Kick-off: six-axis articulated robot arm, 1 kg payload

We rent automation equipment to small workshops and training centres. They ask for a small bench arm for pick-and-place trials, hired by the week. Hirers' staff are often new to robots. They will run it into its limits, and our own fitters repair it on the hirer's site. We need 300 arms a year. It is a mid-priced product: cost matters, but a return visit costs us more than a better part.

Targets:
- Payload 1 kg, with its centre up to 50 mm in front of the tool flange.
- Reach 480 mm from shoulder to wrist centre.
- Travel: swing ±150°; shoulder 50° back and 95° forward from upright; elbow ±120° from straight; wrist bend ±90°; both wrist rolls ±160°.
- Swing speed 200°/s, shoulder and elbow 80°/s, with the load on.
- Repeatability ±0.1 mm at the flange.
- Mass at most 15 kg, so that one fitter can carry and mount it.
- The part that stands still, without its cables, within 320 x 220 mm of bench.
- Supply 24 V DC, 600 W. Drivers and controller stand in our existing cabinet.
- Protection IP40. Benches have dust and small chips.
- ISO 10218-1 applies. The swing must have a mechanical stop that survives a full-speed run with the load.
- With the power cut, the arm must not drop its load.
- Any cable that flexes can be changed alone, and the zero position restored on site without measuring tools.

Interfaces:
- Tool side: ISO 9409-1-31.5-4-M5.
- Bench side: our mounting plates have four M8 threads on a 110 mm square and two 5 mm pins, 80 mm apart on a line 52 mm from the centre.

Processes and suppliers are open.

# The design

**1. What the joints must carry**

Two links of 240 mm give the 480 mm reach. The flange lies 88 mm beyond the wrist centre, so the load's centre can be 618 mm from the shoulder. I use estimated masses for the stretched arm, with the lower link's mass counted at the elbow:

- Shoulder: 9.81 x (3.7 x 0.24 + 1.1 x 0.40 + 0.5 x 0.48 + 0.7 x 0.52 + 1 x 0.618) = 25 N m.
- Elbow: 9.81 x (1.1 x 0.16 + 0.5 x 0.24 + 0.7 x 0.28 + 1 x 0.378) = 8.5 N m.
- Wrist bend: 9.81 x (1 x 0.138 + 0.7 x 0.04) = 1.6 N m.

**2. A drive on every joint, and no belts**

The elbow motor could sit at the shoulder and drive through a belt. It weighs about 1.5 kg, so that would save 1.5 x 9.81 x 0.24 = 3.5 N m of the 25. The price is a belt, its tensioner and a cover, all of which a fitter must service. I put each motor on its own joint and leave the frame open.

**3. Shoulder and elbow: one drive, used twice**

Each has a 1 N m closed-loop stepper with brake and a size 20 strain wave unit, 100:1. The unit is rated at 52 N m and the motor gives 70 N m peak through it. At 90°/s the motor turns at 1,500 r/min and has about half its torque. That leaves 35 N m against 25. The brake holds 0.5 x 100 = 50 N m. The unit's crossed roller bearing carries the link, so no second bearing is needed.

**4. A swing axis with a hole through it**

Five cables must pass the swing axis: two of 7 mm and three of 4 mm. A third unit like the shoulder's has no room for them. I use a hollow table on a slim crossed roller bearing, 80 x 96 x 8, with a 62 mm cable bore. A 19-tooth pinion drives a 114-tooth ring gear of module 1. With the motor's 6:1 right-angle gearbox that makes 36:1, which gives 24 N m rated and 250°/s at 1,500 r/min.

The motor is 72 mm long and cannot stand upright in the 53 mm under the housing's nose, so it lies on its side.

The price is play. The gearbox slides 0.4 mm to set the mesh to 0.04 mm at the tightest tooth, and 0.04 / 57 x 590 = 0.4 mm at the stretched flange. I expect up to twice that at the loosest tooth, since hardening leaves the ring gear slightly out of round.

**5. A swing stop that gives way**

At the 250°/s that the gears allow, the loaded arm would hold about ½ x 1.04 x 4.36² = 9.9 J, with the inertia estimated, and a motor that still drives would make that 13.8 J, too much for the buffers. So the driver limits the swing to the 200°/s that you ask for, where the arm holds ½ x 1.04 x 3.49² = 6.3 J. A rigid stop would pass that on as a blow. Here a steel dog under the turret meets a lever between two urethane buffers. The lever yields for 8° of swing, or 8.6 mm at the dog, and a motor that still drives, at its peak of 28 N m, adds up to 28 x 0.14 = 3.9 J. The mean force is then 10.2 / 0.0086 = 1.2 kN. The buffers take up 9.9 J in that travel, at an estimated peak of 2.8 kN; the other 0.3 J moves the dog 0.1 mm further, so I size for 2.9 kN. Because the lever swings both ways, one stop serves both ends and the axis keeps ±170°.

Smaller buffers stop the shoulder at -61° and 109.5°. A block and a steel post stop the elbow. Whether these stops and the strain wave units behind them survive a full-speed run must be worked out before release; the elbow, which has no buffers, may need some.

**6. Links as plates, side by side**

The forearm runs 19 mm outside the lower arm's face, so the two plates can pass each other. The lower arm is 24 mm thick and 60 mm wide, pocketed 15 mm deep. At its weakest section, through the stop block's threads, 70 N m gives 70,000 / 8,400 = 8 MPa. The forearm is 13.5 mm thick with a 10 mm pocket.

**7. A light wrist, and what it costs**

All three wrist joints use flat size 8 strain wave gearheads, 50:1, rated at 1.8 N m, with 28 mm steppers. The 1.6 N m of weight fits, with little left for acceleration. Larger drives would load every joint behind them. The controller has to slow a loaded move, which misses your swing speed and stays open. The wrist joints have no stops, only the controller's limits; if an overrun can tear the first roll's cables, that joint must get one. The joints have no brakes either, which must change: see the power cut below. The first roll's longer motor is limited to half current, so that it gives 3.3 N m peak like the others.

**8. Cables that a fitter can change**

Each of the five cables runs from its own keyed socket in the base to a latching plug on its motor. No two sockets accept the same cable. Inside the bore the cables are heat-set coils of over four turns, which open and close as the arm swings. An acetal liner keeps them off the metal. P-clips hold them on every link. The swing motor's own two cables do not flex.

**9. Zero by pin**

Each joint has matching 4 mm holes or slots. A loose pin sets the home pose, and the absolute encoders store it.

**Making, at 300 a year**

- Base housing: A356, sand cast and milled. From solid it would need a block of about 200 x 130 x 76 mm, 5.3 kg, most of it turned to chips. The shape needs draft, and stock on the machined faces.
- Links, turntable plate, shoulder foot and upright, mounts, motor plates, index plate, stop blocks, socket hood: 6061-T6, milled. Pocket corners are 6 mm or more in radius for a stout cutter.
- Table, motor adapters, flange hub, tool flange: 6061-T6, turned, then drilled.
- Ring gear 42CrMo4 and pinion 16MnCr5: turned, hobbed, teeth hardened, seats ground.
- Swing dog and lever 42CrMo4, stop post C45: turned or milled, zinc plated.
- Bearing clamp S235 and socket panel 5052: laser cut.
- Cable liner in acetal and index post in stainless 303: turned.
- Bought: motors, swing gearbox, five strain wave units, table bearing, seals, buffers, sockets, plugs, cables, clips, dowels and screws. The slim table seal is moulded to order, so we keep spares.

**Assembly and service**

1. Bolt the geared motor with its pinion loosely under the housing. Lower the ring gear with its bearing into mesh, then clamp the bearing.
2. Fit seal and table, set the play, tighten the gearbox. Add liner, index plate and swing stop.
3. Fit the turntable plate with its dog, then the shoulder bracket.
4. Build each large drive on the bench. A plugged hole in the adapter's rim reaches the screw that fixes the wave generator to the shaft.
5. Add lower arm, elbow drive, forearm and wrist, working outward.
6. Feed the cables up through the table, close hood, panel and clips, latch the plugs, and pin the home pose.

**Check against the brief**

- Payload 1 kg, 50 mm out: not yet shown. Weight gives 1.6 of 1.8 N m at the bend, and an estimated 1.7 at the first roll with the hand bent square to it. That is too close for estimated masses: the wrist's parts must be weighed, and above 1.8 it needs larger gearheads.
- Reach: met, 480 mm.
- Travel: met with the present wrist motors, to be checked again with the longer ones that have brakes. Swing ±170°, shoulder -59° to 108°, elbow -134° to at least 143°, bend -106° to at least 109°, rolls ±180°. In some poses the controller holds elbow and bend to those lower figures, because wrist parts would touch the arm. If the elbow overruns, the wrist can touch before the stop block does. The block must be changed to act earlier, which your 120° allows.
- Swing at 200°/s: met empty, missed with the load at full stretch. With the hand tilted up, the load's centre is 0.61 m from the swing axis, so the swing adds 3.49² x 0.61 = 7.4 N. With the weight that is 12.3 N, and 12.3 x 0.138 = 1.7 N m; the hand's own mass takes it past the rated 1.8. I estimate 125°/s with the load 50 mm out and 195°/s with it at the flange. Is that enough for your trials? If not, the bend and first roll need larger gearheads, which load every joint behind them.
- Shoulder and elbow at 80°/s: 90°/s by torque. Loaded moves that the wrist limits will be slower; to be tested. Under 80°/s, they too call for larger gearheads.
- Repeatability ±0.1 mm: to be tested when approached from one side. Missed when the swing approaches from both sides, because of the 0.4 mm or more of play. The controller therefore ends every swing slowly and from the same side, which costs a little time; braked hard, the arm would run on through the play.
- Mass: met by the pieces alone, which add up to 13.5 of 15 kg. That leaves 1.5 kg for the cables, the wrist's brakes, the base's covers and any larger gearheads, whose masses must still be added up. The first arm must be weighed.
- Bench space: met, about 277 x 182 mm.
- Supply: motors and brakes add up to 15.7 A of the 25 A available; to be tested.
- IP40: missed at the base, where windows of 58 x 36 mm, gaps of 6 mm beside the swing gearbox and the turntable plate's 34 mm cable hole are open, against the 1 mm allowed. They must get covers; the rest is to be tested.
- ISO 10218-1: swing stop provided; its full-speed run is to be tested. The standard's other clauses, such as moving the arm without drive power, have still to be worked through.
- Power cut: met at shoulder and elbow. Missed at the wrist, where a loaded hand sinks slowly against shorted windings. The motors of the bend and first roll must get spring-applied brakes. Still to be worked out are their mass, against the 1.7 N m at the first roll; their length, against the elbow's travel; and their wires, against a bore that the cable coils already fill.
- Cable change: each flexing cable has its own socket and plug, so none of the others is unplugged. Threading one new coil in among the other four is to be tested.
- Zero on site: met, with a loose pin at each joint.
- Interfaces: met, for tools that centre in the flange's 20 mm recess. The flange has four M5 on a 31.5 mm circle, and the base has four 9 mm holes on the 110 mm square, with a hole and a slot for the pins.
- Cost: not costed; the drives must first be quoted at 300 arms a year.

The model that follows has neither the wrist's brakes nor larger gearheads, nor the base's covers, nor the elbow's earlier stop. It cannot be released until the wrist has its brakes, the base its covers and the elbow its earlier stop, all stops are shown to survive a full-speed run, and either you have accepted the lower swing speed or the wrist has the larger gearheads.

design.py (build123d, millimetres) builds the pieces and their assembly, and ends with product, the parts list, where each made piece names the folder of its shop programs. Its other words: bodies: what moves as one, the first standing still; joins: how the copies of a body hold; joints: a tree, each at 0 in the pose drawn; flexible: thin and springy; couples: gears, screws, belts and cables; cables: drawn only; order: each copy with the way it comes from, and how far; show: about six seconds of the product at work; stands: false if it is held, hung or bolted down; mounted: what a wall, door or bench holds; bends: pressed aside as the other moves; yearly: how many are made in a year; spec: the ratings, loads, sizes and flows of such a product; drives: what moves each axis; tools: tool points with their payload; unit: two parts of one bought reducer or screw. Part 1 of 4:

FILE: design.py
"""Six-axis open-frame stepper arm, 1 kg payload, 480 mm from shoulder to wrist."""

import math
from functools import cache
from types import SimpleNamespace as Sizes

from build123d import *


# ---------------------------------------------------------------- axes and pose
SHOULDER_Z, SHOULDER_AHEAD = 167, 22
ARM_L, FOREARM_L, HAND_L = 240, 240, 88  # together the reach from the shoulder; from the swing axis it is SHOULDER_AHEAD more
POSE = {"J1": -90, "J2": -23, "J3": 117, "J4": 30, "J5": 48, "J6": 60}  # from the pinned home pose
TRAVEL = {"J1": (-170, 170), "J2": (-59, 108), "J3": (-134, 150), "J4": (-180, 180), "J5": (-106, 117), "J6": (-180, 180)}
# These are the controller's limits. J1 meets its buffered lever at -172 and 172, J2 its buffers at -61 and 109.5, J3 its post and block at -136 and 159; the wrist has no stops.
# With J4 between -155 and -10 the hand meets the forearm's end once J5 passes 110: there the controller holds J5 to 109.
# With J4 between 65 and 115, or the hand bent over 75 toward the lower arm, the J5 motor or the flange meets that arm before J3's end: there the controller holds J3 to 143.

# ---------------------------------------------------------------- standard sizes
PITCH = {2.5: 0.45, 3: 0.5, 4: 0.7, 5: 0.8, 6: 1}
CLEAR = {2.5: 2.9, 3: 3.4, 4: 4.5, 5: 5.5, 6: 6.6, 8: 9}
COUNTERBORE = {2.5: 5, 3: 6, 4: 8, 5: 9.5, 6: 10.5}
HEAD = {2.5: 4.5, 3: 5.5, 4: 7, 5: 8.5, 6: 10}  # ISO 4762
KEY = {2.5: 2, 3: 2.5, 4: 3, 5: 4, 6: 5}
EDGE, LEAD_IN, PIN_LEAD = 0.5, 0.5, 0.3  # chamfers of outlines, seats and pin holes
SLIP, PRESS, LOCATE = 0.03, 0.02, 0.01  # running pilots, dowels, and seats of bearings and gears
HOMING, RADIAL_PLAY = 4, 0.8  # the loose pin that sets the home pose of each axis, and the slots in which a pin only clocks its piece
REAM_STOCK, REAM_ROOM = 0.2, 0.6

# Depths of blind threads and pin holes
THREAD = {"clamp": 8.2, "index": 7, "case": 11.5, "panel": 7.5, "gear": 7, "table": 13, "upright": 14.5, "reducer": 15, "stop": 11.5,
          "motor": 7.5, "clip": 7, "buffer": 8.5, "block": 13.5, "post": 14.5, "edge": 5.8, "tap": 5, "standoff": 9.5, "pinion": 11.5, "dog": 7.5}
DOWEL, DOWEL_L, SMALL_DOWEL, SMALL_DOWEL_L, SLOT_PLAY = 5, 10, 3, 8, 2
DOWEL_DEEP, SMALL_DOWEL_DEEP = DOWEL_L / 2 + 0.5, SMALL_DOWEL_L / 2 + 0.5


def polar(r, angle):
    return r * math.cos(math.radians(angle)), r * math.sin(math.radians(angle))


def circle_of(d, n, start=0):
    return [polar(d / 2, start + 360 * k / n) for k in range(n)]


def square_of(side):
    return [(sx * side / 2, sy * side / 2) for sx, sy in ((1, 1), (-1, 1), (-1, -1), (1, -1))]


def pair(x, y):
    return [(x, -y), (x, y)]


CENTRE = [(0, 0)]

# ---------------------------------------------------------------- base (J1)
BASE_W, BASE_H, DRUM_D, DRUM_DRAFT, DRAFT, CAST_R = 130, 76, 143, 2, 1, 1.2
PAW_H, PAW_R, SCALLOP_R, SPOT_D, SPOT_DEEP = 13.5, 9, 9.5, 16, 1.5
BASE_HOLES = square_of(110)
LOCATOR_D, LOCATOR_DEEP, LOCATOR, LOCATOR_SLOT, SLOT_L = 5, 5, (40, -52), (-40, -52), 8
WINDOW_W, WINDOW_H, WINDOW_R = 58, 36, 3
WELL_D, WELL_H = 94, 47
NOSE_X, NOSE_W, NOSE_C, NOSE_LOW, NOSE_TOP = -110, 89, 8, 54, 73
TUNNEL_W, TUNNEL_END, TUNNEL_R = 72, -36, 16  # for the gearbox
ARCH_W, ARCH_END, ARCH_TOP = 64, -94, 64.5
PAD_Z, PAD_W, PAD_END = 53, 48, -43
BORE_D, FLOOR_Z, CAVITY_D, SHOULDER_D = 66, 57, 118, 84
# An acetal liner hangs in the table and turns with it. It keeps the cables off the metal, and its gap to the housing's bore, which opens downward, keeps dust off the bearing
LINER_BORE, LINER_D, LINER_L, LINER_FLANGE_D, LINER_FLANGE_T, LINER_ROUND = 62, 65, 52, 70, 1.9, (1, 2)
TABLE_BORE, LINER_SEAT_D, LINER_SEAT = 65.3, 70.4, 2
SEAL_D, SEAL_H, SEAL_LIP = 122, 4, 1.5
ROLLER_BORE, ROLLER_OD, ROLLER_W, ROLLER_Z = 80, 96, 8, 60.5  # slim crossed roller bearing
ROLLER_TOP = ROLLER_Z + ROLLER_W
NIP = 0.15  # seats are this much shorter than the rings that are clamped in them
CLAMP_BORE, CLAMP_T, CLAMP_SCREWS = 66.6, 3, circle_of(73, 12, 15)
MODULE, RING_TEETH, PINION_TEETH = 1, 114, 19
BACKLASH, MESH_TRAVEL = 0.02, 0.4  # off each gear, 2.4 minutes at the table; the gearbox slides toward the ring gear to set it
PINION_X = -MODULE * (RING_TEETH + PINION_TEETH) / 2
GEAR_Z, GEAR_TOP, GEAR_LIP_D, TOOTH_LEAD = 58, 71.5, 91, 0.8
GEAR_SEAT_R = 0.3  # the teeth of both gears are hardened; the ring gear's seat is ground afterwards, and the bearing's chamfer clears this corner
GEAR_DOWEL, GEAR_DOWEL_CLEAR = [polar(51.5, 30)], 3.2  # clocks the table over the ring gear's threads
# The pinion's shank slides into the gearbox's hollow shaft, on a key for 12 N m against a peak of 4.7. An M5 screw draws its shoulder tight, so that the key's play is no backlash
PINION_Z, PINION_W, SHANK_D, SHANK_L, SHANK_RELIEF_D, SHANK_RELIEF_L = 57.5, 12, 12, 38, 11.4, 3
KEY_W, KEY_L, KEY_AT, KEYWAY_DEEP, HUB_KEYWAY_DEEP = 4, 20, -16, 2.5, 1.8  # DIN 6885 A 4 x 4 x 20
POCKET_D, POCKET_TOP = 30, 70  # for the pinion
TABLE_D, TABLE_TOP = 114, 92
TABLE_RECESS_Z, TABLE_SCREW_SINK, TABLE_SCREWS = 78, 6, circle_of(103, 12, 15)
PLATE_SCREWS, PLATE_DOWELS = circle_of(104, 6), circle_of(104, 2, 90)
BASE_MOTOR_X, BASE_MOTOR_Z, FACE_GEAR_RATIO = -104, 33, 6
EAR_T, CASE_SCREWS = 6, pair(-81, 36)
INDEX_R, INDEX_L, INDEX_W, INDEX_T, INDEX_GRIP = 70.5, 72, 12, 5, 2
INDEX_SCREWS = pair(-INDEX_R, 28)
INDEX_DOWELS, INDEX_DOWEL_OUT = pair(-INDEX_R, 20), 2.5
POST_D, POST_H, POST_SHANK, POST_SHANK_L, POST_NECK_D, POST_NECK = 9, 11.5, 7, 4.5, 6, (1.5, 4.5)
POST_PRESS = 0.03  # on the ground shank
PANEL_W, PANEL_T, PANEL_R, PANEL_Y, PANEL_LOW, PANEL_TOP, PANEL_PLAY = 81, 2, 7.5, 62.5, 0.5, 49.5, 0.5  # the hood that carries it is sunk in the back of the housing
PANEL_SCREWS = [(x, z) for x in (-34, 34) for z in (7, 42)]
HOOD_L, HOOD_ROOM_W, HOOD_ROOM_TOP, HOOD_R = 47, 58, 43, 10  # it holds the sockets off the cast walls, and their cables gather in it
# Push-pull sockets of sizes 2B (M15 x 1) and 1B (M12 x 1), fitted from behind
LARGE_SOCKET, SMALL_SOCKET = Sizes(d=15, flats=13.5, flange=18, bore=12, poles=12), Sizes(d=12, flats=10.5, flange=15, bore=9, poles=8)
SOCKETS = {  # axis: size, place on the panel, and the angle between its two keyways
    "J2": (LARGE_SOCKET, (-18, 30), 45), "J3": (LARGE_SOCKET, (-18, 10.5), 90),
    "J4": (SMALL_SOCKET, (1, 10.5), 45), "J5": (SMALL_SOCKET, (1, 30), 90), "J6": (SMALL_SOCKET, (19, 10.5), 135)}
SOCKET_PLAY, SOCKET_FLANGE_T, SOCKET_SHELL, SOCKET_BOOT, SOCKET_NUT_T = 0.3, 2, 7, 14, 3.5
# The stop of J1. A dog under the turntable plate meets a lever in a block that is dowelled to a ledge of the housing. The lever gives way for 8 degrees of J1
# and squeezes a urethane buffer by 30 %: that takes up the 10.2 J of the loaded arm at 200 degrees a second and a motor that still drives, with 2.9 kN on the dog. Its x runs outward from the swing axis
SWING_STOP_ANGLE = 19  # it leaves a key room to reach the bench screw beside it
LEDGE_X, LEDGE_Y, LEDGE_R, LEDGE_LOW, LEDGE_Z, LEDGE_WALL, LEDGE_STOCK = (50, 86), (-27, 23), 3, 42, 59, 67, 2
SWING_STOP_X, SWING_STOP_W, SWING_STOP_C, SWING_STOP_H, SWING_FLOOR, SWING_GRIP = (67.5, 104), 58, 19, 31.5, 13, 6.7
SWING_SCREWS, SWING_DOWELS, SWING_DOWEL, SWING_DOWEL_L = pair(75, 6.5), pair(79, 16.5), 6, 12
PIVOT = Sizes(x=95, d=8, length=20, thread=11, neck=(4.58, 2.6), head=(13, 5.5))  # ISO 7379 8 x 20, M6
LEVER_L, LEVER_W, LEVER_H, LEVER_HUB_D, LEVER_BLEND, LEVER_PLAY, LEVER_SWING = 37, 9, 17.8, 16, 8, 0.2, 14
LEVER_STEP_AT, LEVER_STEP = 26.5, 4.8  # its tip reaches over the housing's rim
SWING_BUFFER = Sizes(x=76, z=23, d=16, h=16, preload=0.2)
SWING_GAP = LEVER_W + 2 * (SWING_BUFFER.h - SWING_BUFFER.preload)
SWING_PIN_R, SWING_PIN_D, SWING_PIN_L, SWING_PIN_FILLET = 61.3, 8, 12, 1
SWING_HEAD_D, SWING_HEAD_T, SWING_HEAD_DEEP, SWING_SINK_D = 14, 5.8, 6, 11.2  # its screw is an ISO 10642 M5
SWING_PIN = [polar(SWING_PIN_R, SWING_STOP_ANGLE + 180 + POSE["J1"])]  # opposite the lever at the home pose

# ---------------------------------------------------------------- turret
PLATE_T, PLATE_W, PLATE_LEFT, PLATE_RIGHT, PLATE_CUTS = 10, 150, -60, 75, (5, 40, 40, 35)
PLATE_TOP = TABLE_TOP + PLATE_T
PLATE_HOMING, PLATE_SPARE = [(0, -INDEX_R), (INDEX_R, 0)], [(64, -17)]
HOME_SLOT = (0, INDEX_R)  # over the index post at the home pose
HARNESS_HOLE_D, HARNESS_HOLE = 34, (6, 15)  # the motor plugs pass through it
UPRIGHT_X, UPRIGHT_T, UPRIGHT_W, UPRIGHT_R = -39, 25, 94, 10
FOOT_LEFT, FOOT_RIGHT, FOOT_T, STEP_T, FOOT_C = -53, -2, 13.5, 10, 3
FRONT_STOP_ANGLE, STEP_END, STEP_R = 109.5, -31, 6  # ahead of its end the step slopes, square to the arm's front buffer
UPRIGHT_LOW = PLATE_TOP + FOOT_T - SHOULDER_Z
UPRIGHT_MID = UPRIGHT_X + UPRIGHT_T / 2
FOOT_SCREWS, STEP_SCREWS, FOOT_DOWELS = pair(-46, 39), [(-8, -25), (-8, 5)], pair(-46, 30)  # from the shoulder's plumb line
PLATE_GRIP, FOOT_GRIP, STEP_GRIP, UPRIGHT_GRIP = 4.5, 8, 4.5, 7  # metal under the screws' heads
UPRIGHT_SCREWS, UPRIGHT_DOWELS = (-39, -26, 26, 39), (-8, 8)
SHOULDER_HOMING = polar(49.5, 120)
REAR_STOP_W, REAR_STOP_END, REAR_STOP_LOW, REAR_STOP_ANGLE, REAR_STOP_GRIP = 38, 72, -35, 61, 10
REAR_STOP_HEEL = (55, -50)  # the lower end of its gusset
REAR_STOP_SCREWS, REAR_STOP_DOWELS = [(-27, 6), (-27, 19)], [(-44, 20), (-44, 5)]  # height from the shoulder, and from the upright's outer face

# ---------------------------------------------------------------- shoulder and elbow drives
# Size 20 strain wave unit, from the face that it seats on
BIG = Sizes(ratio=100, pitch_d=50.8, flange_d=93, flange_t=10, seat_d=72, pilot_d=56, pilot_h=4, spline_d=74, spline_w=7.5,
            spline_holes=circle_of(68.5, 12, 15), spline_hole_d=3.4, cup_end=15, boss_d=32, boss_h=4, ring=(9, 27), race=(27.5, 19.5, 3),
            seal=(33, 24), out=28, spigot_h=3, screw=6, screws=circle_of(32, 8, 22.5), thread=11, hub_d=21, hub_h=12, shaft=10,
            set_screw=4, set_l=5, set_z=-18.25, balls=23)
SPIGOT_D, SPIGOT_BORE = 14, 9  # on the output of both sizes of reducer
REDUCER_PCD = 82
REDUCER_SCREWS = [polar(REDUCER_PCD / 2, side + a) for side in (0, 180) for a in (-22.5, 22.5, 67.5, 90, 112.5)]
ADAPTER_T, ADAPTER_RECESS, ACCESS_ANGLE = 16.5, 4.5, 146.25
REDUCER_O_RING, MOTOR_O_RING, O_RING_CORD, GROOVE_DEEP, GROOVE_W = 60, 40, 1.5, 1.15, 2  # with the motors' shaft seals they keep the grease in

# ---------------------------------------------------------------- lower arm
ARM_X = UPRIGHT_X + BIG.out
ARM_T, ARM_W, CRANK_ANGLE, CRANK_AT, CRANK_R, NECK_ANGLE, NECK_R = 24, 60, 17, 95, 30, 40, 40
ARM_WALL, ARM_POCKET_DEEP, ARM_POCKET, ARM_POCKET_R = 12.5, 15, (42, 181), 8
HUB_GRIP = 16
BUFFER_AT, BUFFER_Z, BUFFER_D, BUFFER_H, BUFFER_PAD, BUFFER_STUD = 55, 5.5, 10, 7.5, 1.5, 7
BLOCK_AT, BLOCK_T, BLOCK_H, BLOCK_GRIP, BLOCK_SCREW = 80, 18, 35, 28, 23
NOTCH, NOTCH_DEEP, NOTCH_R = (-5.5, 18.5), 12.5, 7
STOP_POST, STOP_POST_D, STOP_POST_H = (38.5, 150), 16, 32  # of steel; its foot stays shut to 34 N m, and the elbow's peak torque gives it 20
STOP_SPIGOT_D, STOP_SPIGOT_L, STOP_SPIGOT_DEEP = 10, 4, 4.5
ELBOW_HOMING = polar(REDUCER_PCD / 2, 101.25)  # from the elbow, between two reducer screws

# ---------------------------------------------------------------- forearm and wrist
# Size 8 strain wave gearhead, from the face that it seats on
SMALL = Sizes(ratio=50, pitch_d=20.3, side=50, corner=4.7, flange_t=8.5, seat_d=44, pilot_d=24, pilot_h=2, spline_d=30, spline_w=4.5,
              spline_holes=circle_of(27, 6), spline_hole_d=1.8, cup_end=3.5, boss_d=12.5, boss_h=2, ring=(0, 9.5), race=(17.5, 4, 2),
              seal=(20.5, 7.5), out=10.5, spigot_h=2, screw=3, screws=circle_of(25.5, 6, 30), thread=6.2, hub_d=10, hub_h=5, shaft=5,
              set_screw=2.5, set_l=3, set_z=-11.25, balls=17)
GEARHEAD_SCREWS = square_of(41)
FOREARM_X, FOREARM_T, FOREARM_W, FOREARM_END = 32, 13.5, 54, 193
FOREARM_BOSS = FOREARM_X - ARM_X - BIG.out
FOREARM_POCKET, FOREARM_POCKET_W, FOREARM_POCKET_DEEP, FOREARM_POCKET_R = (36, 178), 38, 10, 6
FOREARM_TAPS = [-18 - 40 * k for k in range(4)]
FOREARM_SPARE, LEAD_HOLE_D, LEAD_HOLE = [(-75, 10)], 16, (-162, 8)  # the lead hole passes the J4 plug
MOUNT_T, MOUNT_C, WRIST_W, HAND_W, LINK_T, LINK_END = 8.5, 5, 54, 52, 8, 22.5
MOUNT_RECESS_D, MOUNT_RECESS = 49, 1.5
WRIST_HOMING = (16.5, 23)
EDGE_SCREW, EDGE_DOWEL, M3_GRIP = 19.5, 10, 5  # butt joints of the wrist plates
PITCH_X = 48.5  # from the forearm's axis to the seat of the J5 gearhead
ROLL_Y = FOREARM_L - FOREARM_END + MOUNT_T  # from the wrist centre to the seat of the J4 gearhead
TURN_Y = 63.5  # and to that of the J6 gearhead
WRIST_PLATE_L, PITCH_MOUNT_L, TURN_MOUNT_L = PITCH_X - MOUNT_T, ROLL_Y - SMALL.out, PITCH_X - SMALL.out
PITCH_SPARE, TURN_TAPS = [(31, 0)], (-11, 11)
TURN_TAP_DEEP, TURN_TAP_DRILL = 4.5, 5.3  # they end short of the gearhead's seat
RELIEF_AT, RELIEF_W, RELIEF_R, RELIEF_DEEP = 39, 30, 6.5, 14  # lets the hand bend past the wrist plate, and shelters the J6 cable and its clip
MOTOR_PLATE_T, MOTOR_PLATE_RECESS, MOTOR_PLATE_GRIP = 8, 2.5, 5
FLANGE_D, FLANGE_T, FLANGE_BOSS_D, FLANGE_BOSS_H = 63, 6.5, 38, 2
ISO_PCD, ISO_THREAD, ISO_PIN, ISO_RECESS = 31.5, 5, 5, 20  # ISO 9409-1-31.5-4-M5
ISO_THREADS, ISO_PINS = circle_of(ISO_PCD, 4, 45), circle_of(ISO_PCD, 4)[1:]
FLANGE_HOLE_D, FLANGE_SCREWS, FLANGE_GRIP = 16, circle_of(45, 4, 22.5), 2.2
FLANGE_PIN_R, FLANGE_DOWEL_ANGLE = 28, -22.5
FLANGE_HOMING, FLANGE_DOWEL = (FLANGE_PIN_R, 0), polar(FLANGE_PIN_R, FLANGE_DOWEL_ANGLE)
HUB_T = HAND_L - FLANGE_T - TURN_Y - SMALL.out
HUB_BOSS_D, HUB_BOSS_H, HUB_RECESS, HUB_GRIP_M3 = 34, 1.5, 2.2, 2.3

# ---------------------------------------------------------------- motors
BRAKE_MOTOR = Sizes(side=60, holes=square_of(50), pilot_d=36, pilot_h=1.6, front=9, stack=29, rear=66.5, gap_d=36, yoke_r=26, pole=7, coil=2.5,
                    shaft=10, shaft_l=24, flat_at=4.5, seal=16, bearing=(26, 8), encoder=100, length=120, wall=2, cover_screws=[(-17.5, 26), (17.5, -26)])
BASE_MOTOR = Sizes(**{**vars(BRAKE_MOTOR), "rear": 19, "encoder": 50, "length": 71.5, "shaft_l": 19.5,
                      "cover_screws": [(-16.5, 26.5), (16.5, -26.5), (26.5, 16.5), (-26.5, -16.5)]})
WRIST_MOTOR = Sizes(side=28, holes=square_of(23), pilot_d=22, pilot_h=1.5, front=6, stack=18.5, rear=8.5, gap_d=16, yoke_r=12.3, pole=3, coil=1.2,
                    shaft=5, shaft_l=15, flat_at=3, seal=10, bearing=(11, 4), encoder=38, length=53.5, wall=1)
ROLL_MOTOR = Sizes(**{**vars(WRIST_MOTOR), "stack": 39, "encoder": 58.5, "length": 74})
MOTOR_LUG, MOTOR_NOTCH, MOTOR_ROOM_D, COVER_AT, COVER_BOSS_D, COVER_SCREW_L = 6, 10, 50, 105, 54, 20
SHAFT_FLAT, SHAFT_SEAL_W, BRAKE_SEAM = 0.5, 2.5, 58
STACK_D, STACK_RUN_OUT = 68, 8  # the large motors' stacks are turned over their corners, and the cut runs out in the rear cap
LABEL_D, LABEL_DEEP, COVER_ROUND = 50, 0.2, 1.3
BRAKE_Z = (50, 53, 57, 60.5, 85)  # plate, disc, armature, magnet
ENCODER_BOX = (20, -9, 22.5)
SOCKET_Z, SOCKET_L, SOCKET_W, SOCKET_H, SOCKET_C, SOCKET_SEAL, PLUG_H = -118.5, 36, 35, 7, 4.5, 2.5, 12
SOCKET_SEAM, SEAM_W = 5.3, 0.4
MOUTH, LATCH_Z, BARB = (12, 24), 3, 0.5
PLUG_X = BRAKE_MOTOR.side / 2 + SOCKET_H + 0.85 * SOCKET_SEAL  # the latched plug squeezes the seal
PLUG_Z, PLUG_Y = -7.5, 18.5  # on the small motors' lead side
SMALL_SOCKET_BOX, SMALL_MOUTH, SMALL_PLUG_END, SMALL_PLAY = (13, 9, 10), (7, 7, 8), 12, 0.1
ANGLED_PLUG_END, ANGLED_OUTLET = 19, 16.2  # the J6 plug's cable leaves its side, close under the motor
SMALL_LATCH = Sizes(root=11, tip=3, catch=5, w=3, t=0.75, barb=0.45, slit=0.6)

# ---------------------------------------------------------------- harness
THICK, THIN, LEAD = 7, 4, 1.2
CLIP_T, CLIP_W, CLIP_REACH = 1.2, 10, 8
HARNESS, BUNDLE = 15, 8  # bores of the clips that squeeze all five cables, and two or three thin ones
HARNESS_AT = (FOOT_RIGHT + CLIP_T + HARNESS / 2, 21)
STANDOFF, STANDOFF_Z, STANDOFF_SPOT_D = [(1.5, 54)], 38.5, 12  # the base's clip hangs from the roof of the rear window
STANDOFF_L, STANDOFF_STUD, STANDOFF_FLATS = 20, 8, 7
FOOT_CLIP = (HARNESS_AT[1] + SHOULDER_AHEAD - HARNESS / 2 - CLIP_REACH, STEP_T / 2)
STOP_CLIP = (-14, 6)
ARM_CLIPS, FLOOR_CLIP = [(27.5, 108), (10.5, 190)], (-9.5, 104)
FOREARM_CLIPS = [(-60, -23), (-120, -23)]
WRIST_CLIP, HAND_CLIP, HAND_CLIP_TURN = 30, 35.5, 30  # the hand's clip is turned, so that its cable passes the wrist's clip at the end of J5's travel
# The service coils as they are heat-set, at the middle of J1's travel. From end to end of it the outer one goes from radius 21.1 to 26.6, which leaves 0.9 to the liner,
# and the inner one from 13.8 to 16.5; wound tightest, their turns just close up.
MOTOR_COIL = Sizes(r=23.5, sweep=1470, low=4.5, rise=64.5, step=THICK + 0.05)  # the two thick cables, one over the other
WRIST_COIL = Sizes(r=15, sweep=1890, low=3.5, rise=70, step=THIN + 0.05)  # the three thin ones, inside them


# ================================================================ features
def above(z):
    return Plane.XY.offset(z)


def below(z):
    """An underside at z; spots on it keep their x and y."""
    return Plane(origin=(0, 0, z), z_dir=(0, 0, -1), x_dir=(1, 0, 0))


def places(face, spots):
    """Spots are (x, y) on an upper or lower face, or (x, y, z) for the side that `face` looks to."""
    if isinstance(face, Plane):
        return [Location(Plane(origin=(x, y, face.origin.Z), z_dir=face.z_dir)) for x, y in spots]
    return [Location(Plane(origin=spot, z_dir=face)) for spot in spots]


DOWNWARD = (Align.CENTER, Align.CENTER, Align.MAX)
UPWARD = (Align.CENTER, Align.CENTER, Align.MIN)


def drilled(face, spots, d, depth):
    with Locations(*places(face, spots)):
        Cylinder(d / 2, depth, align=DOWNWARD, mode=Mode.SUBTRACT)


def countersunk(face, spots, d, size):
    with Locations(*places(face, spots)):
        Cone(d / 2, d / 2 + size, size, align=DOWNWARD, mode=Mode.SUBTRACT)


def tap_drill(m):
    return round((m - PITCH[m]) * 20) / 20


def tap_room(m):
    return 2 * PITCH[m]


def tapped(face, spots, m, depth, drill=None):
    drilled(face, spots, m, depth)
    drilled(face, spots, tap_drill(m), drill or depth + tap_room(m))


def reamed(face, spots, d, depth, tight=0):
    """`tight`: the undersize reamer of a dowel's pressed end."""
    drilled(face, spots, d - tight, depth)
    drilled(face, spots, d - REAM_STOCK, depth + REAM_ROOM)
    countersunk(face, spots, d - tight, PIN_LEAD)


def dowel_slot(spot, d, face=Plane.XY, rotation=90, play=SLOT_PLAY):
    """The second of two dowels, or a pin beside a pilot, only clocks its piece."""
    with BuildSketch(above(face.origin.Z)) as slot:
        with Locations(spot):
            SlotOverall(d + play, d, rotation=rotation)
    return slot.sketch


def hole_and_slot(face, spots, d, depth, rotation=90):
    """For the free ends of two dowels, in an upper or lower face."""
    reamed(face, spots[:1], d, depth)
    extrude(dowel_slot(spots[1], d, face, rotation), amount=-face.z_dir.Z * depth, mode=Mode.SUBTRACT)
    extrude(dowel_slot(spots[1], d + 2 * PIN_LEAD, face, rotation), amount=-face.z_dir.Z * PIN_LEAD, taper=45, mode=Mode.SUBTRACT)


def counterbored(face, spots, m, thick, grip):
    drilled(face, spots, CLEAR[m], thick)
    drilled(face, spots, COUNTERBORE[m], thick - grip)


def turned(*profile, mode=Mode.ADD):
    """Revolves (r, z) corners about z."""
    revolve(Plane.XZ * Face(Wire.make_polygon(profile)), axis=Axis.Z, mode=mode)


def ring(inner_d, outer_d, z0, z1, mode=Mode.ADD):
    turned((inner_d / 2, z0), (outer_d / 2, z0), (outer_d / 2, z1), (inner_d / 2, z1), mode=mode)


def slab(outline, z0, z1, mode=Mode.ADD, taper=0):
    extrude(above(z0) * outline, amount=z1 - z0, dir=(0, 0, 1), taper=taper, mode=mode)


def break_edges(part):
    flats = part.faces().filter_by(Plane.XY).sort_by(Axis.Z)
    chamfer([*flats[0].outer_wire().edges(), *flats[-1].outer_wire().edges()], EDGE)


def corners_at(sketch, *spots):
    return [min(sketch.vertices(), key=lambda v: math.dist((v.X, v.Y), spot)) for spot in spots]


# ================================================================ base
def gear_outline(teeth):
    """Involute teeth of 20 degrees, the first on +x."""
    pitch_r = MODULE * teeth / 2
    base_r, root_r, tip_r = pitch_r * math.cos(math.radians(20)), pitch_r - 1.25 * MODULE, pitch_r + MODULE
    involute = lambda r: math.degrees(math.tan(a := math.acos(base_r / r)) - a)
    half = lambda r: math.degrees((math.pi * MODULE / 2 - BACKLASH) / 2 / pitch_r) + involute(pitch_r) - involute(max(r, base_r))
    foot_r, edges = max(base_r, root_r), []
    for k in range(teeth):
        at = lambda r, side, k=k: polar(r, 360 * k / teeth + side * half(r))
        for side in (-1, 1):
            edges.append(Edge.make_three_point_arc(at(foot_r, side), at((foot_r + tip_r) / 2, side), at(tip_r, side)))
            if foot_r > root_r:
                edges.append(Edge.make_line(at(root_r, side), at(foot_r, side)))
        edges += [Edge.make_line(at(tip_r, -1), at(tip_r, 1)), Edge.make_line(at(root_r, 1), at(root_r, -1, k + 1))]
    return Face(Wire(edges))


TO_SWING_STOP = Rot(0, 0, SWING_STOP_ANGLE)


def on_ledge(spots):
    """Spots of the swing stop, as they lie on the housing."""
    return [tuple((TO_SWING_STOP * Pos(spot)).position)[:2] for spot in spots]


def nose_outline():
    with BuildSketch() as nose:
        Rectangle(-NOSE_X - BASE_W / 4, NOSE_W, align=(Align.MIN, Align.CENTER))
        chamfer(nose.vertices().group_by(Axis.X)[0], NOSE_C)
        fillet(nose.vertices(), 2 * CAST_R)
    return Pos(NOSE_X, 0) * nose.sketch


def ledge_outline():
    with BuildSketch() as ledge:
        with Locations((LEDGE_X[0], LEDGE_Y[0])):
            RectangleRounded(LEDGE_X[1] - LEDGE_X[0], LEDGE_Y[1] - LEDGE_Y[0], LEDGE_R, align=Align.MIN)
    return TO_SWING_STOP * ledge.sketch


def pad_outline():
    with BuildSketch() as pad:
        with Locations((ARCH_END + 2, 0)):
            Rectangle(PAD_END - ARCH_END - 2, PAD_W, align=(Align.MIN, Align.CENTER))
        with Locations((CASE_SCREWS[0][0], 0)):
            SlotCenterToCenter(2 * CASE_SCREWS[1][1], 12, rotation=90)
        fillet(pad.vertices().filter_by(lambda v: abs(abs(v.Y) - PAD_W / 2) < 0.1), WINDOW_R / 1.5)
    return pad.sketch


def rounded_block(outline, z0, z1, radius, taper=0):
    with BuildPart() as block:
        slab(outline, z0, z1, taper=taper)
        fillet(block.faces().sort_by(Axis.Z)[-1].edges(), radius)
    return block.part


@cache
def housing_outside(top=BASE_H):
    """The drum, flattened on four sides and hollowed at the corners, with its paws, nose and ledge."""
    radius = lambda z: DRUM_D / 2 + math.tan(math.radians(DRUM_DRAFT)) * (BASE_H - z)
    with BuildPart() as body:
        Cone(radius(0), radius(top), top, align=UPWARD, rotation=(0, 0, 10))
        with BuildSketch(above(PAW_H - CAST_R)):
            with Locations(*BASE_HOLES):
                Circle(SCALLOP_R)
        extrude(amount=top, taper=-DRAFT, mode=Mode.SUBTRACT)
        with BuildSketch() as square:
            RectangleRounded(BASE_W, BASE_W, PAW_R)
        extrude(amount=top, taper=DRAFT, mode=Mode.INTERSECT)
        fillet(body.edges().filter_by(lambda e: e.length > 0.9 * top and abs(e.tangent_at(0.5).Z) > 0.9 and e.bounding_box().max.Z > top - 1), CAST_R)
        add(rounded_block(square.sketch, 0, PAW_H, CAST_R, DRAFT))
        add(rounded_block(nose_outline(), NOSE_LOW, NOSE_TOP, CAST_R, DRAFT))
        add(rounded_block(ledge_outline(), LEDGE_LOW, LEDGE_Z + LEDGE_STOCK, CAST_R, DRAFT))
    return body.part


@cache
def housing_underside():
    """The room between the legs, under the nose and round the motor."""
    with BuildPart() as room:
        for plane, both in ((Plane.XZ, True), (Plane.YZ, False)):
            with BuildSketch(plane):
                RectangleRounded(WINDOW_W, 2 * WINDOW_H, WINDOW_R)
            extrude(amount=BASE_W, both=both)
        with BuildSketch() as tunnel:
            with Locations((TUNNEL_END, 0)):
                RectangleRounded(BASE_W, TUNNEL_W, TUNNEL_R, align=(Align.MAX, Align.CENTER))
        with BuildSketch() as well:
            Circle(WELL_D / 2)
        add(rounded_block(well.sketch, -WELL_H, WELL_H, WINDOW_R))
        add(rounded_block(tunnel.sketch, -WELL_H, NOSE_LOW, WINDOW_R))
        with BuildSketch() as arch:
            with Locations((0, ARCH_TOP)):
                RectangleRounded(ARCH_W, ARCH_TOP, 5, align=(Align.CENTER, Align.MAX))
        add(Plane.YZ.offset(ARCH_END) * rounded_block(arch.sketch, -BASE_W / 2, 0, WINDOW_R))
    return room.part


def panel_recess():
    with BuildSketch() as recess:
        RectangleRounded(PANEL_W + 2 * PANEL_PLAY, 2 * (PANEL_TOP + PANEL_PLAY), PANEL_R + PANEL_PLAY)
    return recess.sketch


def pilot_slot():
    """The gearbox's pilot slides in it toward the table's axis."""
    with BuildSketch() as slot:
        with Locations((PINION_X, 0)):
            SlotCenterToCenter(MESH_TRAVEL, POCKET_D)
    return slot.sketch


PANEL_TAPS = [(x, PANEL_Y, z) for x, z in PANEL_SCREWS]
SWING_DOWEL_DEEP = SWING_DOWEL_L / 2 + 0.5


def make_base_housing():
    with BuildPart() as housing:
        add(housing_outside())
        add(housing_underside(), mode=Mode.SUBTRACT)
        slab(pad_outline(), PAD_Z, NOSE_LOW, taper=-45)
        extrude(Plane.XZ.offset(-PANEL_Y) * panel_recess(), amount=-BASE_W / 2, mode=Mode.SUBTRACT)
        top, seat, shoulder = ROLLER_TOP - NIP, (ROLLER_BORE - LOCATE) / 2, SHOULDER_D / 2
        turned((0, WELL_H - 1), (BORE_D / 2, WELL_H - 1), (BORE_D / 2, top), (seat - LEAD_IN, top), (seat, top - LEAD_IN), (seat, ROLLER_Z),
               (shoulder, ROLLER_Z), (shoulder, FLOOR_Z), (CAVITY_D / 2, FLOOR_Z), (CAVITY_D / 2, BASE_H - SEAL_H), (SEAL_D / 2, BASE_H - SEAL_H),
               (SEAL_D / 2, BASE_H - LEAD_IN), (SEAL_D / 2 + LEAD_IN, BASE_H), (0, BASE_H), mode=Mode.SUBTRACT)
        slab(pilot_slot(), PAD_Z, POCKET_TOP, mode=Mode.SUBTRACT)
        countersunk(below(PAD_Z), [(PINION_X, 0)], POCKET_D - MESH_TRAVEL, LEAD_IN + MESH_TRAVEL)
        drilled(above(PAW_H), BASE_HOLES, SPOT_D, SPOT_DEEP)
        drilled(above(PAW_H), BASE_HOLES, CLEAR[8], PAW_H)
        reamed(below(0), [LOCATOR], LOCATOR_D, LOCATOR_DEEP)
        with BuildSketch():
            with Locations(LOCATOR_SLOT):
                SlotOverall(SLOT_L, LOCATOR_D)
        extrude(amount=LOCATOR_DEEP, mode=Mode.SUBTRACT)
        tapped(above(top), CLAMP_SCREWS, 3, THREAD["clamp"])
        tapped(above(NOSE_TOP), INDEX_SCREWS, 3, THREAD["index"])
        reamed(above(NOSE_TOP), INDEX_DOWELS, SMALL_DOWEL, SMALL_DOWEL_L - INDEX_DOWEL_OUT, PRESS)
        with Locations(TO_SWING_STOP * Pos(LEDGE_WALL, 0, LEDGE_Z)):
            Box(BASE_W, BASE_W, BASE_H, align=(Align.MIN, Align.CENTER, Align.MIN), mode=Mode.SUBTRACT)
        tapped(above(LEDGE_Z), on_ledge(SWING_SCREWS), 6, LEDGE_Z - LEDGE_LOW)
        reamed(above(LEDGE_Z), on_ledge(SWING_DOWELS), SWING_DOWEL, SWING_DOWEL_L / 2, PRESS)
        drilled(below(WINDOW_H), STANDOFF, STANDOFF_SPOT_D, STANDOFF_Z - WINDOW_H)
        tapped(below(STANDOFF_Z), STANDOFF, 4, THREAD["standoff"])
        tapped(below(PAD_Z), CASE_SCREWS, 4, THREAD["case"])
        tapped((0, 1, 0), PANEL_TAPS, 4, THREAD["panel"])
    return housing.part


def ring_gear_bore():
    seat = ROLLER_OD / 2
    return [(seat + LEAD_IN, GEAR_TOP), (seat, GEAR_TOP - LEAD_IN), (seat, ROLLER_Z), (GEAR_LIP_D / 2, ROLLER_Z), (GEAR_LIP_D / 2, GEAR_Z)]


def tooth_lead(teeth, z, way):
    """The chamfer on the ends of the teeth that enter the mesh first; `way` leads from that face into the gear."""
    tip = MODULE * (teeth + 2) / 2
    turned((tip - TOOTH_LEAD, z), (tip + 1, z), (tip + 1, z + way * (TOOTH_LEAD + 1)), mode=Mode.SUBTRACT)


def make_ring_gear():
    with BuildPart() as gear:
        slab(gear_outline(RING_TEETH), GEAR_Z, GEAR_TOP)
        turned(*ring_gear_bore(), (0, GEAR_Z), (0, GEAR_TOP), mode=Mode.SUBTRACT)
        fillet(gear.edges().filter_by(GeomType.CIRCLE).filter_by_position(Axis.Z, ROLLER_Z - 1, ROLLER_Z + 1).sort_by(SortBy.RADIUS)[-1], GEAR_SEAT_R)
        tooth_lead(RING_TEETH, GEAR_Z, 1)
        tapped(above(GEAR_TOP), TABLE_SCREWS, 3, THREAD["gear"])
        reamed(above(GEAR_TOP), GEAR_DOWEL, SMALL_DOWEL, SMALL_DOWEL_L / 2, PRESS)
    return gear.part


def pinion_keyway():
    with BuildSketch(Plane.YZ.offset(SHANK_D / 2)) as keyway:
        with Locations((0, KEY_AT)):
            SlotOverall(KEY_L, KEY_W, rotation=90)
    return keyway.sketch


def make_pinion():
    r = (SHANK_D - LOCATE) / 2
    with BuildPart() as pinion:
        slab(gear_outline(PINION_TEETH), 0, PINION_W)
        tooth_lead(PINION_TEETH, PINION_W, -1)
        turned((0, -SHANK_L), (r - LEAD_IN, -SHANK_L), (r, LEAD_IN - SHANK_L), (r, 0), (0, 0))
        ring(SHANK_RELIEF_D, SHANK_D + 1, -SHANK_RELIEF_L, 0, mode=Mode.SUBTRACT)
        extrude(pinion_keyway(), amount=-KEYWAY_DEEP, mode=Mode.SUBTRACT)
        tapped(below(-SHANK_L), CENTRE, 5, THREAD["pinion"])
    return pinion.part


def make_bearing_clamp():
    with BuildPart() as clamp:
        ring(CLAMP_BORE, SHOULDER_D, 0, CLAMP_T)
        drilled(above(CLAMP_T), CLAMP_SCREWS, CLEAR[3], CLAMP_T)
    return clamp.part


def make_cable_liner():
    with BuildPart() as liner:
        ring(LINER_BORE, LINER_D, -LINER_L, 0)
        ring(LINER_BORE, LINER_FLANGE_D, -LINER_FLANGE_T, 0)
        for k, radius in enumerate(LINER_ROUND):
            mouths = liner.edges().filter_by(GeomType.CIRCLE).filter_by(lambda e: abs(e.radius - LINER_BORE / 2) < 0.01).sort_by(Axis.Z)
            fillet(mouths[-k], radius)
    return liner.part


TABLE_LOW = GEAR_TOP + NIP


def table_outside():
    r, spigot = TABLE_D / 2, (ROLLER_OD - SLIP) / 2
    return [(spigot - LEAD_IN, ROLLER_TOP), (spigot, ROLLER_TOP + LEAD_IN), (spigot, TABLE_LOW), (r - LEAD_IN, TABLE_LOW), (r, TABLE_LOW + 1.5),
            (r, TABLE_TOP - EDGE), (r - EDGE, TABLE_TOP)]


def table_inside():
    bore, seat, floor = TABLE_BORE / 2, LINER_SEAT_D / 2, TABLE_TOP - LINER_SEAT
    return [(GEAR_LIP_D / 2, ROLLER_TOP), (GEAR_LIP_D / 2, TABLE_RECESS_Z), (bore + 1, TABLE_RECESS_Z), (bore, TABLE_RECESS_Z + 1),
            (bore, floor - LEAD_IN), (bore + LEAD_IN, floor), (seat, floor), (seat, TABLE_TOP - EDGE), (seat + EDGE, TABLE_TOP)]


def make_table():
    with BuildPart() as table:
        turned(*table_outside(), *table_inside()[::-1])
        counterbored(above(TABLE_TOP), TABLE_SCREWS, 3, TABLE_TOP - TABLE_LOW, TABLE_TOP - TABLE_LOW - TABLE_SCREW_SINK)
        drilled(above(TABLE_TOP), GEAR_DOWEL, GEAR_DOWEL_CLEAR, TABLE_TOP - TABLE_LOW)
        tapped(above(TABLE_TOP), PLATE_SCREWS, 5, THREAD["table"])
        reamed(above(TABLE_TOP), PLATE_DOWELS, DOWEL, DOWEL_DEEP, PRESS)
    return table.part


def index_plate_outline():
    with BuildSketch() as outline:
        RectangleRounded(INDEX_L, INDEX_W, 2)
    return outline.sketch


INDEX_HOLES, INDEX_PINS = ([(y, 0) for x, y in spots] for spots in (INDEX_SCREWS, INDEX_DOWELS))
INDEX_PIN_DEEP = INDEX_DOWEL_OUT + 0.5


def make_index_plate():
    with BuildPart() as plate:
        slab(index_plate_outline(), 0, INDEX_T)
        break_edges(plate)
        counterbored(above(INDEX_T), INDEX_HOLES, 3, INDEX_T, INDEX_GRIP)
        reamed(above(INDEX_T), CENTRE, POST_SHANK, INDEX_T)
        hole_and_slot(below(0), INDEX_PINS, SMALL_DOWEL, INDEX_PIN_DEEP, rotation=0)
    return plate.part


def index_post_outside():
    shank = (POST_SHANK + POST_PRESS) / 2
    return [(shank - PIN_LEAD, -POST_SHANK_L), (shank, PIN_LEAD - POST_SHANK_L), (shank, 0), (POST_D / 2, 0), (POST_D / 2, POST_H - EDGE), (POST_D / 2 - EDGE, POST_H)]


def make_index_post():
    with BuildPart() as post:
        turned(*index_post_outside(), (0, POST_H), (0, -POST_SHANK_L))
        ring(POST_NECK_D, POST_D + 1, *POST_NECK, mode=Mode.SUBTRACT)
        reamed(above(POST_H), CENTRE, HOMING, POST_H + POST_SHANK_L)
    return post.part


def swing_stop_outline():
    with BuildSketch() as outline:
        with Locations((SWING_STOP_X[0], 0)):
            Rectangle(SWING_STOP_X[1] - SWING_STOP_X[0], SWING_STOP_W, align=(Align.MIN, Align.CENTER))
        chamfer(outline.vertices().group_by(Axis.X)[-1], SWING_STOP_C)
    return outline.sketch


def swing_buffer_taps(way, across=SWING_STOP_W):
    return [(SWING_BUFFER.x, way * across / 2, SWING_BUFFER.z)]


def make_swing_stop():
    with BuildPart() as stop:
        slab(swing_stop_outline(), 0, SWING_STOP_H)
        with Locations((0, 0, SWING_FLOOR)):
            Box(2 * SWING_STOP_X[1], SWING_GAP, SWING_STOP_H, align=(Align.MIN, Align.CENTER, Align.MIN), mode=Mode.SUBTRACT)
        counterbored(above(SWING_FLOOR), SWING_SCREWS, 6, SWING_FLOOR, SWING_GRIP)
        reamed(below(0), [(PIVOT.x, 0)], PIVOT.d, SWING_FLOOR)
        hole_and_slot(below(0), SWING_DOWELS, SWING_DOWEL, SWING_DOWEL_DEEP)
        for way in (-1, 1):
            tapped((0, way, 0), swing_buffer_taps(way), 4, (SWING_STOP_W - SWING_GAP) / 2)
    return stop.part


def swing_lever_outline():
    with BuildSketch() as outline:
        Circle(LEVER_HUB_D / 2)
        Rectangle(LEVER_L, LEVER_W, align=(Align.MAX, Align.CENTER))
        fillet(corners_at(outline, *pair(-LEVER_HUB_D / 2, LEVER_W / 2)), LEVER_BLEND)
        fillet(outline.vertices().group_by(Axis.X)[0], 1)
    return outline.sketch


LEVER_SEAT = PIVOT.length - SWING_FLOOR - LEVER_PLAY  # the pivot's shoulder stands so far in the lever


def make_swing_lever():
    with BuildPart() as lever:
        slab(swing_lever_outline(), 0, LEVER_H)
        with Locations((-LEVER_STEP_AT, 0)):
            Box(LEVER_L, LEVER_HUB_D, LEVER_STEP, align=(Align.MAX, Align.CENTER, Align.MIN), mode=Mode.SUBTRACT)
        drilled(below(0), CENTRE, PIVOT.d, LEVER_SEAT)
        countersunk(below(0), CENTRE, PIVOT.d, PIN_LEAD)
        tapped(above(LEVER_H), CENTRE, 6, LEVER_H - LEVER_SEAT)
    return lever.part


def swing_pin_outside():
    r, head, neck = SWING_PIN_D / 2, (SWING_HEAD_D - SLIP) / 2, SWING_HEAD_DEEP - SWING_HEAD_T
    return [(r - EDGE, -SWING_PIN_L), (r, EDGE - SWING_PIN_L), (r, neck), (head, neck), (head, SWING_HEAD_DEEP - LEAD_IN), (head - LEAD_IN, SWING_HEAD_DEEP)]

def make_swing_pin():
    with BuildPart() as dog:
        turned((0, -SWING_PIN_L), *swing_pin_outside(), (0, SWING_HEAD_DEEP))
        fillet(dog.edges().filter_by(GeomType.CIRCLE).filter_by_position(Axis.Z, 0, 1).sort_by(SortBy.RADIUS)[0], SWING_PIN_FILLET)
        tapped(above(SWING_HEAD_DEEP), CENTRE, 5, THREAD["dog"])
    return dog.part


def panel_outline():
    with BuildSketch() as outline:
        with Locations((0, PANEL_LOW)):
            Rectangle(PANEL_W, PANEL_TOP - PANEL_LOW, align=(Align.CENTER, Align.MIN))
        fillet(outline.vertices().group_by(Axis.Y)[-1], PANEL_R)
        fillet(outline.vertices().group_by(Axis.Y)[0], 1)
    return outline.sketch


def hood_outline():
    with BuildSketch() as outline:
        add(panel_outline())
        RectangleRounded(HOOD_ROOM_W, 2 * HOOD_ROOM_TOP, HOOD_R, mode=Mode.SUBTRACT)
    return outline.sketch


def make_socket_hood():
    with BuildPart() as hood:
        slab(hood_outline(), 0, HOOD_L)
        drilled(above(HOOD_L), PANEL_SCREWS, CLEAR[4], HOOD_L)
    return hood.part


def socket_section(s, play=0):
    """The threaded shell, with the two flats that keep it from turning."""
    with BuildSketch() as section:
        Circle((s.d + play) / 2)
        Rectangle(s.flats + play, 2 * s.d, mode=Mode.INTERSECT)
    return section.sketch


def socket_cutouts():
    with BuildSketch() as cutouts:
        for s, spot, key in SOCKETS.values():
            with Locations(spot):
                add(socket_section(s, SOCKET_PLAY))
    return cutouts.sketch


def make_socket_panel():
    with BuildPart() as panel:
        slab(panel_outline(), 0, PANEL_T)
        slab(socket_cutouts(), 0, PANEL_T, mode=Mode.SUBTRACT)
        drilled(above(PANEL_T), PANEL_SCREWS, CLEAR[4], PANEL_T)
    return panel.part


# ================================================================ turret
def turntable_outline():
    with BuildSketch() as outline:
        with Locations((PLATE_LEFT, 0)):
            Rectangle(PLATE_RIGHT - PLATE_LEFT, PLATE_W, align=(Align.MIN, Align.CENTER))
        corners = [(PLATE_LEFT, -PLATE_W / 2), (PLATE_RIGHT, -PLATE_W / 2), (PLATE_RIGHT, PLATE_W / 2), (PLATE_LEFT, PLATE_W / 2)]
        for corner, cut in zip(corners, PLATE_CUTS):
            chamfer(corners_at(outline, corner), cut)
    return outline.sketch


def ahead(spots):
    return [(x, y - SHOULDER_AHEAD) for x, y in spots]


def home_slot():
    return dowel_slot(HOME_SLOT, HOMING, play=RADIAL_PLAY)


def make_turntable_plate():
    with BuildPart() as plate:
        slab(turntable_outline(), 0, PLATE_T)
        break_edges(plate)
        top = above(PLATE_T)
        counterbored(top, PLATE_SCREWS, 5, PLATE_T, PLATE_GRIP)
        tapped(top, ahead(FOOT_SCREWS + STEP_SCREWS), 5, PLATE_T)
        tapped(top, PLATE_SPARE, 4, PLATE_T)
        reamed(top, PLATE_HOMING, HOMING, PLATE_T)
        slab(home_slot(), 0, PLATE_T, mode=Mode.SUBTRACT)
        reamed(top, ahead(FOOT_DOWELS), DOWEL, DOWEL_DEEP, PRESS)
        hole_and_slot(below(0), PLATE_DOWELS, DOWEL, DOWEL_DEEP)
        drilled(top, SWING_PIN, CLEAR[5], PLATE_T)
        countersunk(top, SWING_PIN, CLEAR[5], (SWING_SINK_D - CLEAR[5]) / 2)
        drilled(below(0), SWING_PIN, SWING_HEAD_D, SWING_HEAD_DEEP)
        countersunk(below(0), SWING_PIN, SWING_HEAD_D, PIN_LEAD)
        drilled(top, [HARNESS_HOLE], HARNESS_HOLE_D, PLATE_T)
        for face in (top, below(0)):
            countersunk(face, [HARNESS_HOLE], HARNESS_HOLE_D, 1)
    return plate.part


def foot_outline():
    with BuildSketch() as outline:
        with Locations((FOOT_LEFT, 0)):
            Rectangle(FOOT_RIGHT - FOOT_LEFT, UPRIGHT_W, align=(Align.MIN, Align.CENTER))
        chamfer(outline.vertices().group_by(Axis.X)[0], FOOT_C)
    return outline.sketch


FOOT_UPRIGHT_SCREWS, FOOT_UPRIGHT_DOWELS = [(UPRIGHT_MID, y) for y in UPRIGHT_SCREWS], [(UPRIGHT_MID, y) for y in UPRIGHT_DOWELS]
FOOT_CLIP_HOLE = [(FOOT_RIGHT, *FOOT_CLIP)]


def ramp_height(y):
    """The slope on which the arm's front buffer lands square."""
    ny, nz = polar(1, FRONT_STOP_ANGLE)
    return SHOULDER_Z - PLATE_TOP - (ARM_W / 2 + BUFFER_H + ny * y) / nz


def make_shoulder_foot():
    riser, front = UPRIGHT_X + UPRIGHT_T, -UPRIGHT_W / 2
    with BuildPart() as foot:
        slab(foot_outline(), 0, FOOT_T)
        with BuildSketch(above(STEP_T)):
            with Locations((riser, STEP_END)):
                RectangleRounded(UPRIGHT_T, UPRIGHT_W, STEP_R, align=Align.MIN)
        extrude(amount=FOOT_T, mode=Mode.SUBTRACT)
        with BuildSketch(Plane.YZ.offset(riser)):
            Polygon((front, ramp_height(front)), (0, ramp_height(0)), (front, ramp_height(0)), align=None)
        extrude(amount=UPRIGHT_T, mode=Mode.SUBTRACT)
        counterbored(above(FOOT_T), FOOT_SCREWS, 5, FOOT_T, FOOT_GRIP)
        counterbored(above(STEP_T), STEP_SCREWS, 5, STEP_T, STEP_GRIP)
        counterbored(below(0), FOOT_UPRIGHT_SCREWS, 6, FOOT_T, UPRIGHT_GRIP)
        hole_and_slot(above(FOOT_T), FOOT_UPRIGHT_DOWELS, DOWEL, DOWEL_DEEP)
        hole_and_slot(below(0), FOOT_DOWELS, DOWEL, DOWEL_DEEP)
        tapped((1, 0, 0), FOOT_CLIP_HOLE, 4, THREAD["clip"])
    return foot.part


def upright_outline():
    head = UPRIGHT_W / 2
    with BuildSketch() as outline:
        with Locations((0, UPRIGHT_LOW)):
            Rectangle(UPRIGHT_W, head - UPRIGHT_LOW, align=(Align.CENTER, Align.MIN))
        fillet(corners_at(outline, (-head, head)), UPRIGHT_R)
        fillet(corners_at(outline, (head, head)), head)
    return outline.sketch


def reducer_seat(centre, thick):
    drilled(below(0), [centre], BIG.seat_d, thick)
    countersunk(below(0), [centre], BIG.seat_d, LEAD_IN)
    tapped(below(0), [(centre[0] + x, centre[1] + y) for x, y in REDUCER_SCREWS], 5, THREAD["reducer"])


UPRIGHT_TAPS, UPRIGHT_PINS = ([(x, UPRIGHT_LOW, UPRIGHT_T / 2) for x in xs] for xs in (UPRIGHT_SCREWS, UPRIGHT_DOWELS))
UPRIGHT_STOP_TAPS, UPRIGHT_STOP_PINS = ([(UPRIGHT_W / 2, y, z) for y, z in spots] for spots in (REAR_STOP_SCREWS, REAR_STOP_DOWELS))


def make_shoulder_upright():
    with BuildPart() as upright:
        slab(upright_outline(), 0, UPRIGHT_T)
        break_edges(upright)
        reducer_seat((0, 0), UPRIGHT_T)
        reamed(below(0), [SHOULDER_HOMING], HOMING, UPRIGHT_T)
        tapped((0, -1, 0), UPRIGHT_TAPS, 6, THREAD["upright"])
        reamed((0, -1, 0), UPRIGHT_PINS, DOWEL, DOWEL_DEEP, PRESS)
        tapped((1, 0, 0), UPRIGHT_STOP_TAPS, 5, THREAD["stop"])
        reamed((1, 0, 0), UPRIGHT_STOP_PINS, DOWEL, DOWEL_DEEP, PRESS)
    return upright.part


def rear_stop_outline():
    """Its sloping face meets the arm's rear buffer two degrees past the range."""
    nx, ny = polar(1, -REAR_STOP_ANGLE)
    height = lambda x: (ARM_W / 2 + BUFFER_H - nx * x) / ny
    with BuildSketch() as outline:
        Polygon((UPRIGHT_W / 2, REAR_STOP_HEEL[1]), REAR_STOP_HEEL, (REAR_STOP_END, REAR_STOP_LOW), (REAR_STOP_END, height(REAR_STOP_END)), (UPRIGHT_W / 2, height(UPRIGHT_W / 2)), align=None)
        chamfer(corners_at(outline, (REAR_STOP_END, 0)), 1)
    return outline.sketch


def rear_stop_slot(d=DOWEL):
    with BuildSketch(Plane.YZ.offset(UPRIGHT_W / 2)) as slot:
        with Locations(REAR_STOP_DOWELS[1]):
            SlotOverall(d + RADIAL_PLAY, d, rotation=90)
    return slot.sketch


REAR_STOP_HOLES, REAR_STOP_CLIP_HOLE = [(REAR_STOP_END, y, z) for y, z in REAR_STOP_SCREWS], [(REAR_STOP_END, *STOP_CLIP)]


def make_shoulder_stop():
    with BuildPart() as stop:
        slab(rear_stop_outline(), 0, REAR_STOP_W)
        counterbored((1, 0, 0), REAR_STOP_HOLES, 5, REAR_STOP_END - UPRIGHT_W / 2, REAR_STOP_GRIP)
        tapped((1, 0, 0), REAR_STOP_CLIP_HOLE, 4, THREAD["clip"])
        reamed((-1, 0, 0), UPRIGHT_STOP_PINS[:1], DOWEL, DOWEL_DEEP)
        extrude(rear_stop_slot(), amount=DOWEL_DEEP, mode=Mode.SUBTRACT)
        extrude(rear_stop_slot(DOWEL + 2 * PIN_LEAD), amount=PIN_LEAD, taper=45, mode=Mode.SUBTRACT)
    return stop.part


def adapter_outside():
    r = BIG.flange_d / 2
    return [(r - EDGE, ADAPTER_T), (r, ADAPTER_T - EDGE), (r, EDGE), (r - EDGE, 0)]


def adapter_inside():
    recess, bore, floor = BIG.pilot_d / 2, BRAKE_MOTOR.pilot_d / 2, ADAPTER_T - ADAPTER_RECESS
    return [(recess + LEAD_IN, ADAPTER_T), (recess, ADAPTER_T - LEAD_IN), (recess, floor), (bore, floor), (bore, LEAD_IN), (bore + LEAD_IN, 0)]


ACCESS_Z, ACCESS_THREAD = ADAPTER_T + BIG.flange_t + BIG.set_z, 8
ACCESS_WAY, ACCESS = (*polar(1, ACCESS_ANGLE), 0), [(*polar(BIG.flange_d / 2, ACCESS_ANGLE), ACCESS_Z)]
ACCESS_DEEP = (BIG.flange_d - BRAKE_MOTOR.pilot_d) / 2 + 1


def o_ring_groove(bore):
    """Its inner wall stretches the ring by 1 %, so that the ring stays in it."""
    return 1.01 * bore, 1.01 * bore + 2 * GROOVE_W


def make_motor_adapter():
    with BuildPart() as adapter:
        turned(*adapter_outside(), *adapter_inside()[::-1])
        ring(*o_ring_groove(REDUCER_O_RING), ADAPTER_T - GROOVE_DEEP, ADAPTER_T, mode=Mode.SUBTRACT)
        ring(*o_ring_groove(MOTOR_O_RING), 0, GROOVE_DEEP, mode=Mode.SUBTRACT)
        drilled(below(0), REDUCER_SCREWS, CLEAR[5], ADAPTER_T)
        tapped(below(0), BRAKE_MOTOR.holes, 4, THREAD["motor"])
        tapped(ACCESS_WAY, ACCESS, 5, ACCESS_THREAD, ACCESS_DEEP)
    return adapter.part


# ================================================================ lower arm
SLOPE = math.tan(math.radians(CRANK_ANGLE))


def crank_line(offset):
    """Two corners of the line that runs `offset` in front of the arm's back edge."""
    head, shift = BIG.flange_d / 2, offset * math.tan(math.radians(CRANK_ANGLE / 2))
    return [(ARM_W / 2 - offset, CRANK_AT + shift), (head - offset, CRANK_AT + (head - ARM_W / 2) / SLOPE + shift)]


def lower_arm_outline():
    head, back, knee = BIG.flange_d / 2, crank_line(0), crank_line(ARM_W)[0]
    tx, ty = polar(head, 180 + NECK_ANGLE)
    lean = math.tan(math.radians(NECK_ANGLE))
    down = (knee[0] + SLOPE * (ARM_L + ty - knee[1]) - tx) / (lean + SLOPE)
    neck = (tx + lean * down, ARM_L + ty - down)
    with BuildSketch() as outline:
        with BuildLine():
            Polyline((ARM_W / 2, 0), *back, (head, ARM_L))
            ThreePointArc((head, ARM_L), (0, ARM_L + head), (tx, ARM_L + ty))
            Polyline((tx, ARM_L + ty), neck, knee, (-ARM_W / 2, 0))
            ThreePointArc((-ARM_W / 2, 0), (0, -ARM_W / 2), (ARM_W / 2, 0))
        make_face()
        fillet(corners_at(outline, *back, knee), CRANK_R)
        fillet(corners_at(outline, neck), NECK_R)
    return outline.sketch


def lower_arm_pocket():
    back, front, (low, high) = crank_line(ARM_WALL), crank_line(ARM_W - ARM_WALL), ARM_POCKET
    ends = [(front[0][0], low), (back[0][0], low), (back[1][0], high), (front[1][0], high)]
    with BuildSketch() as pocket:
        Polygon(ends[0], ends[1], *back, ends[2], ends[3], *front[::-1], align=None)
        fillet(corners_at(pocket, *back, *front), CRANK_R - ARM_WALL)
        fillet(corners_at(pocket, *ends), ARM_POCKET_R)
    return pocket.sketch
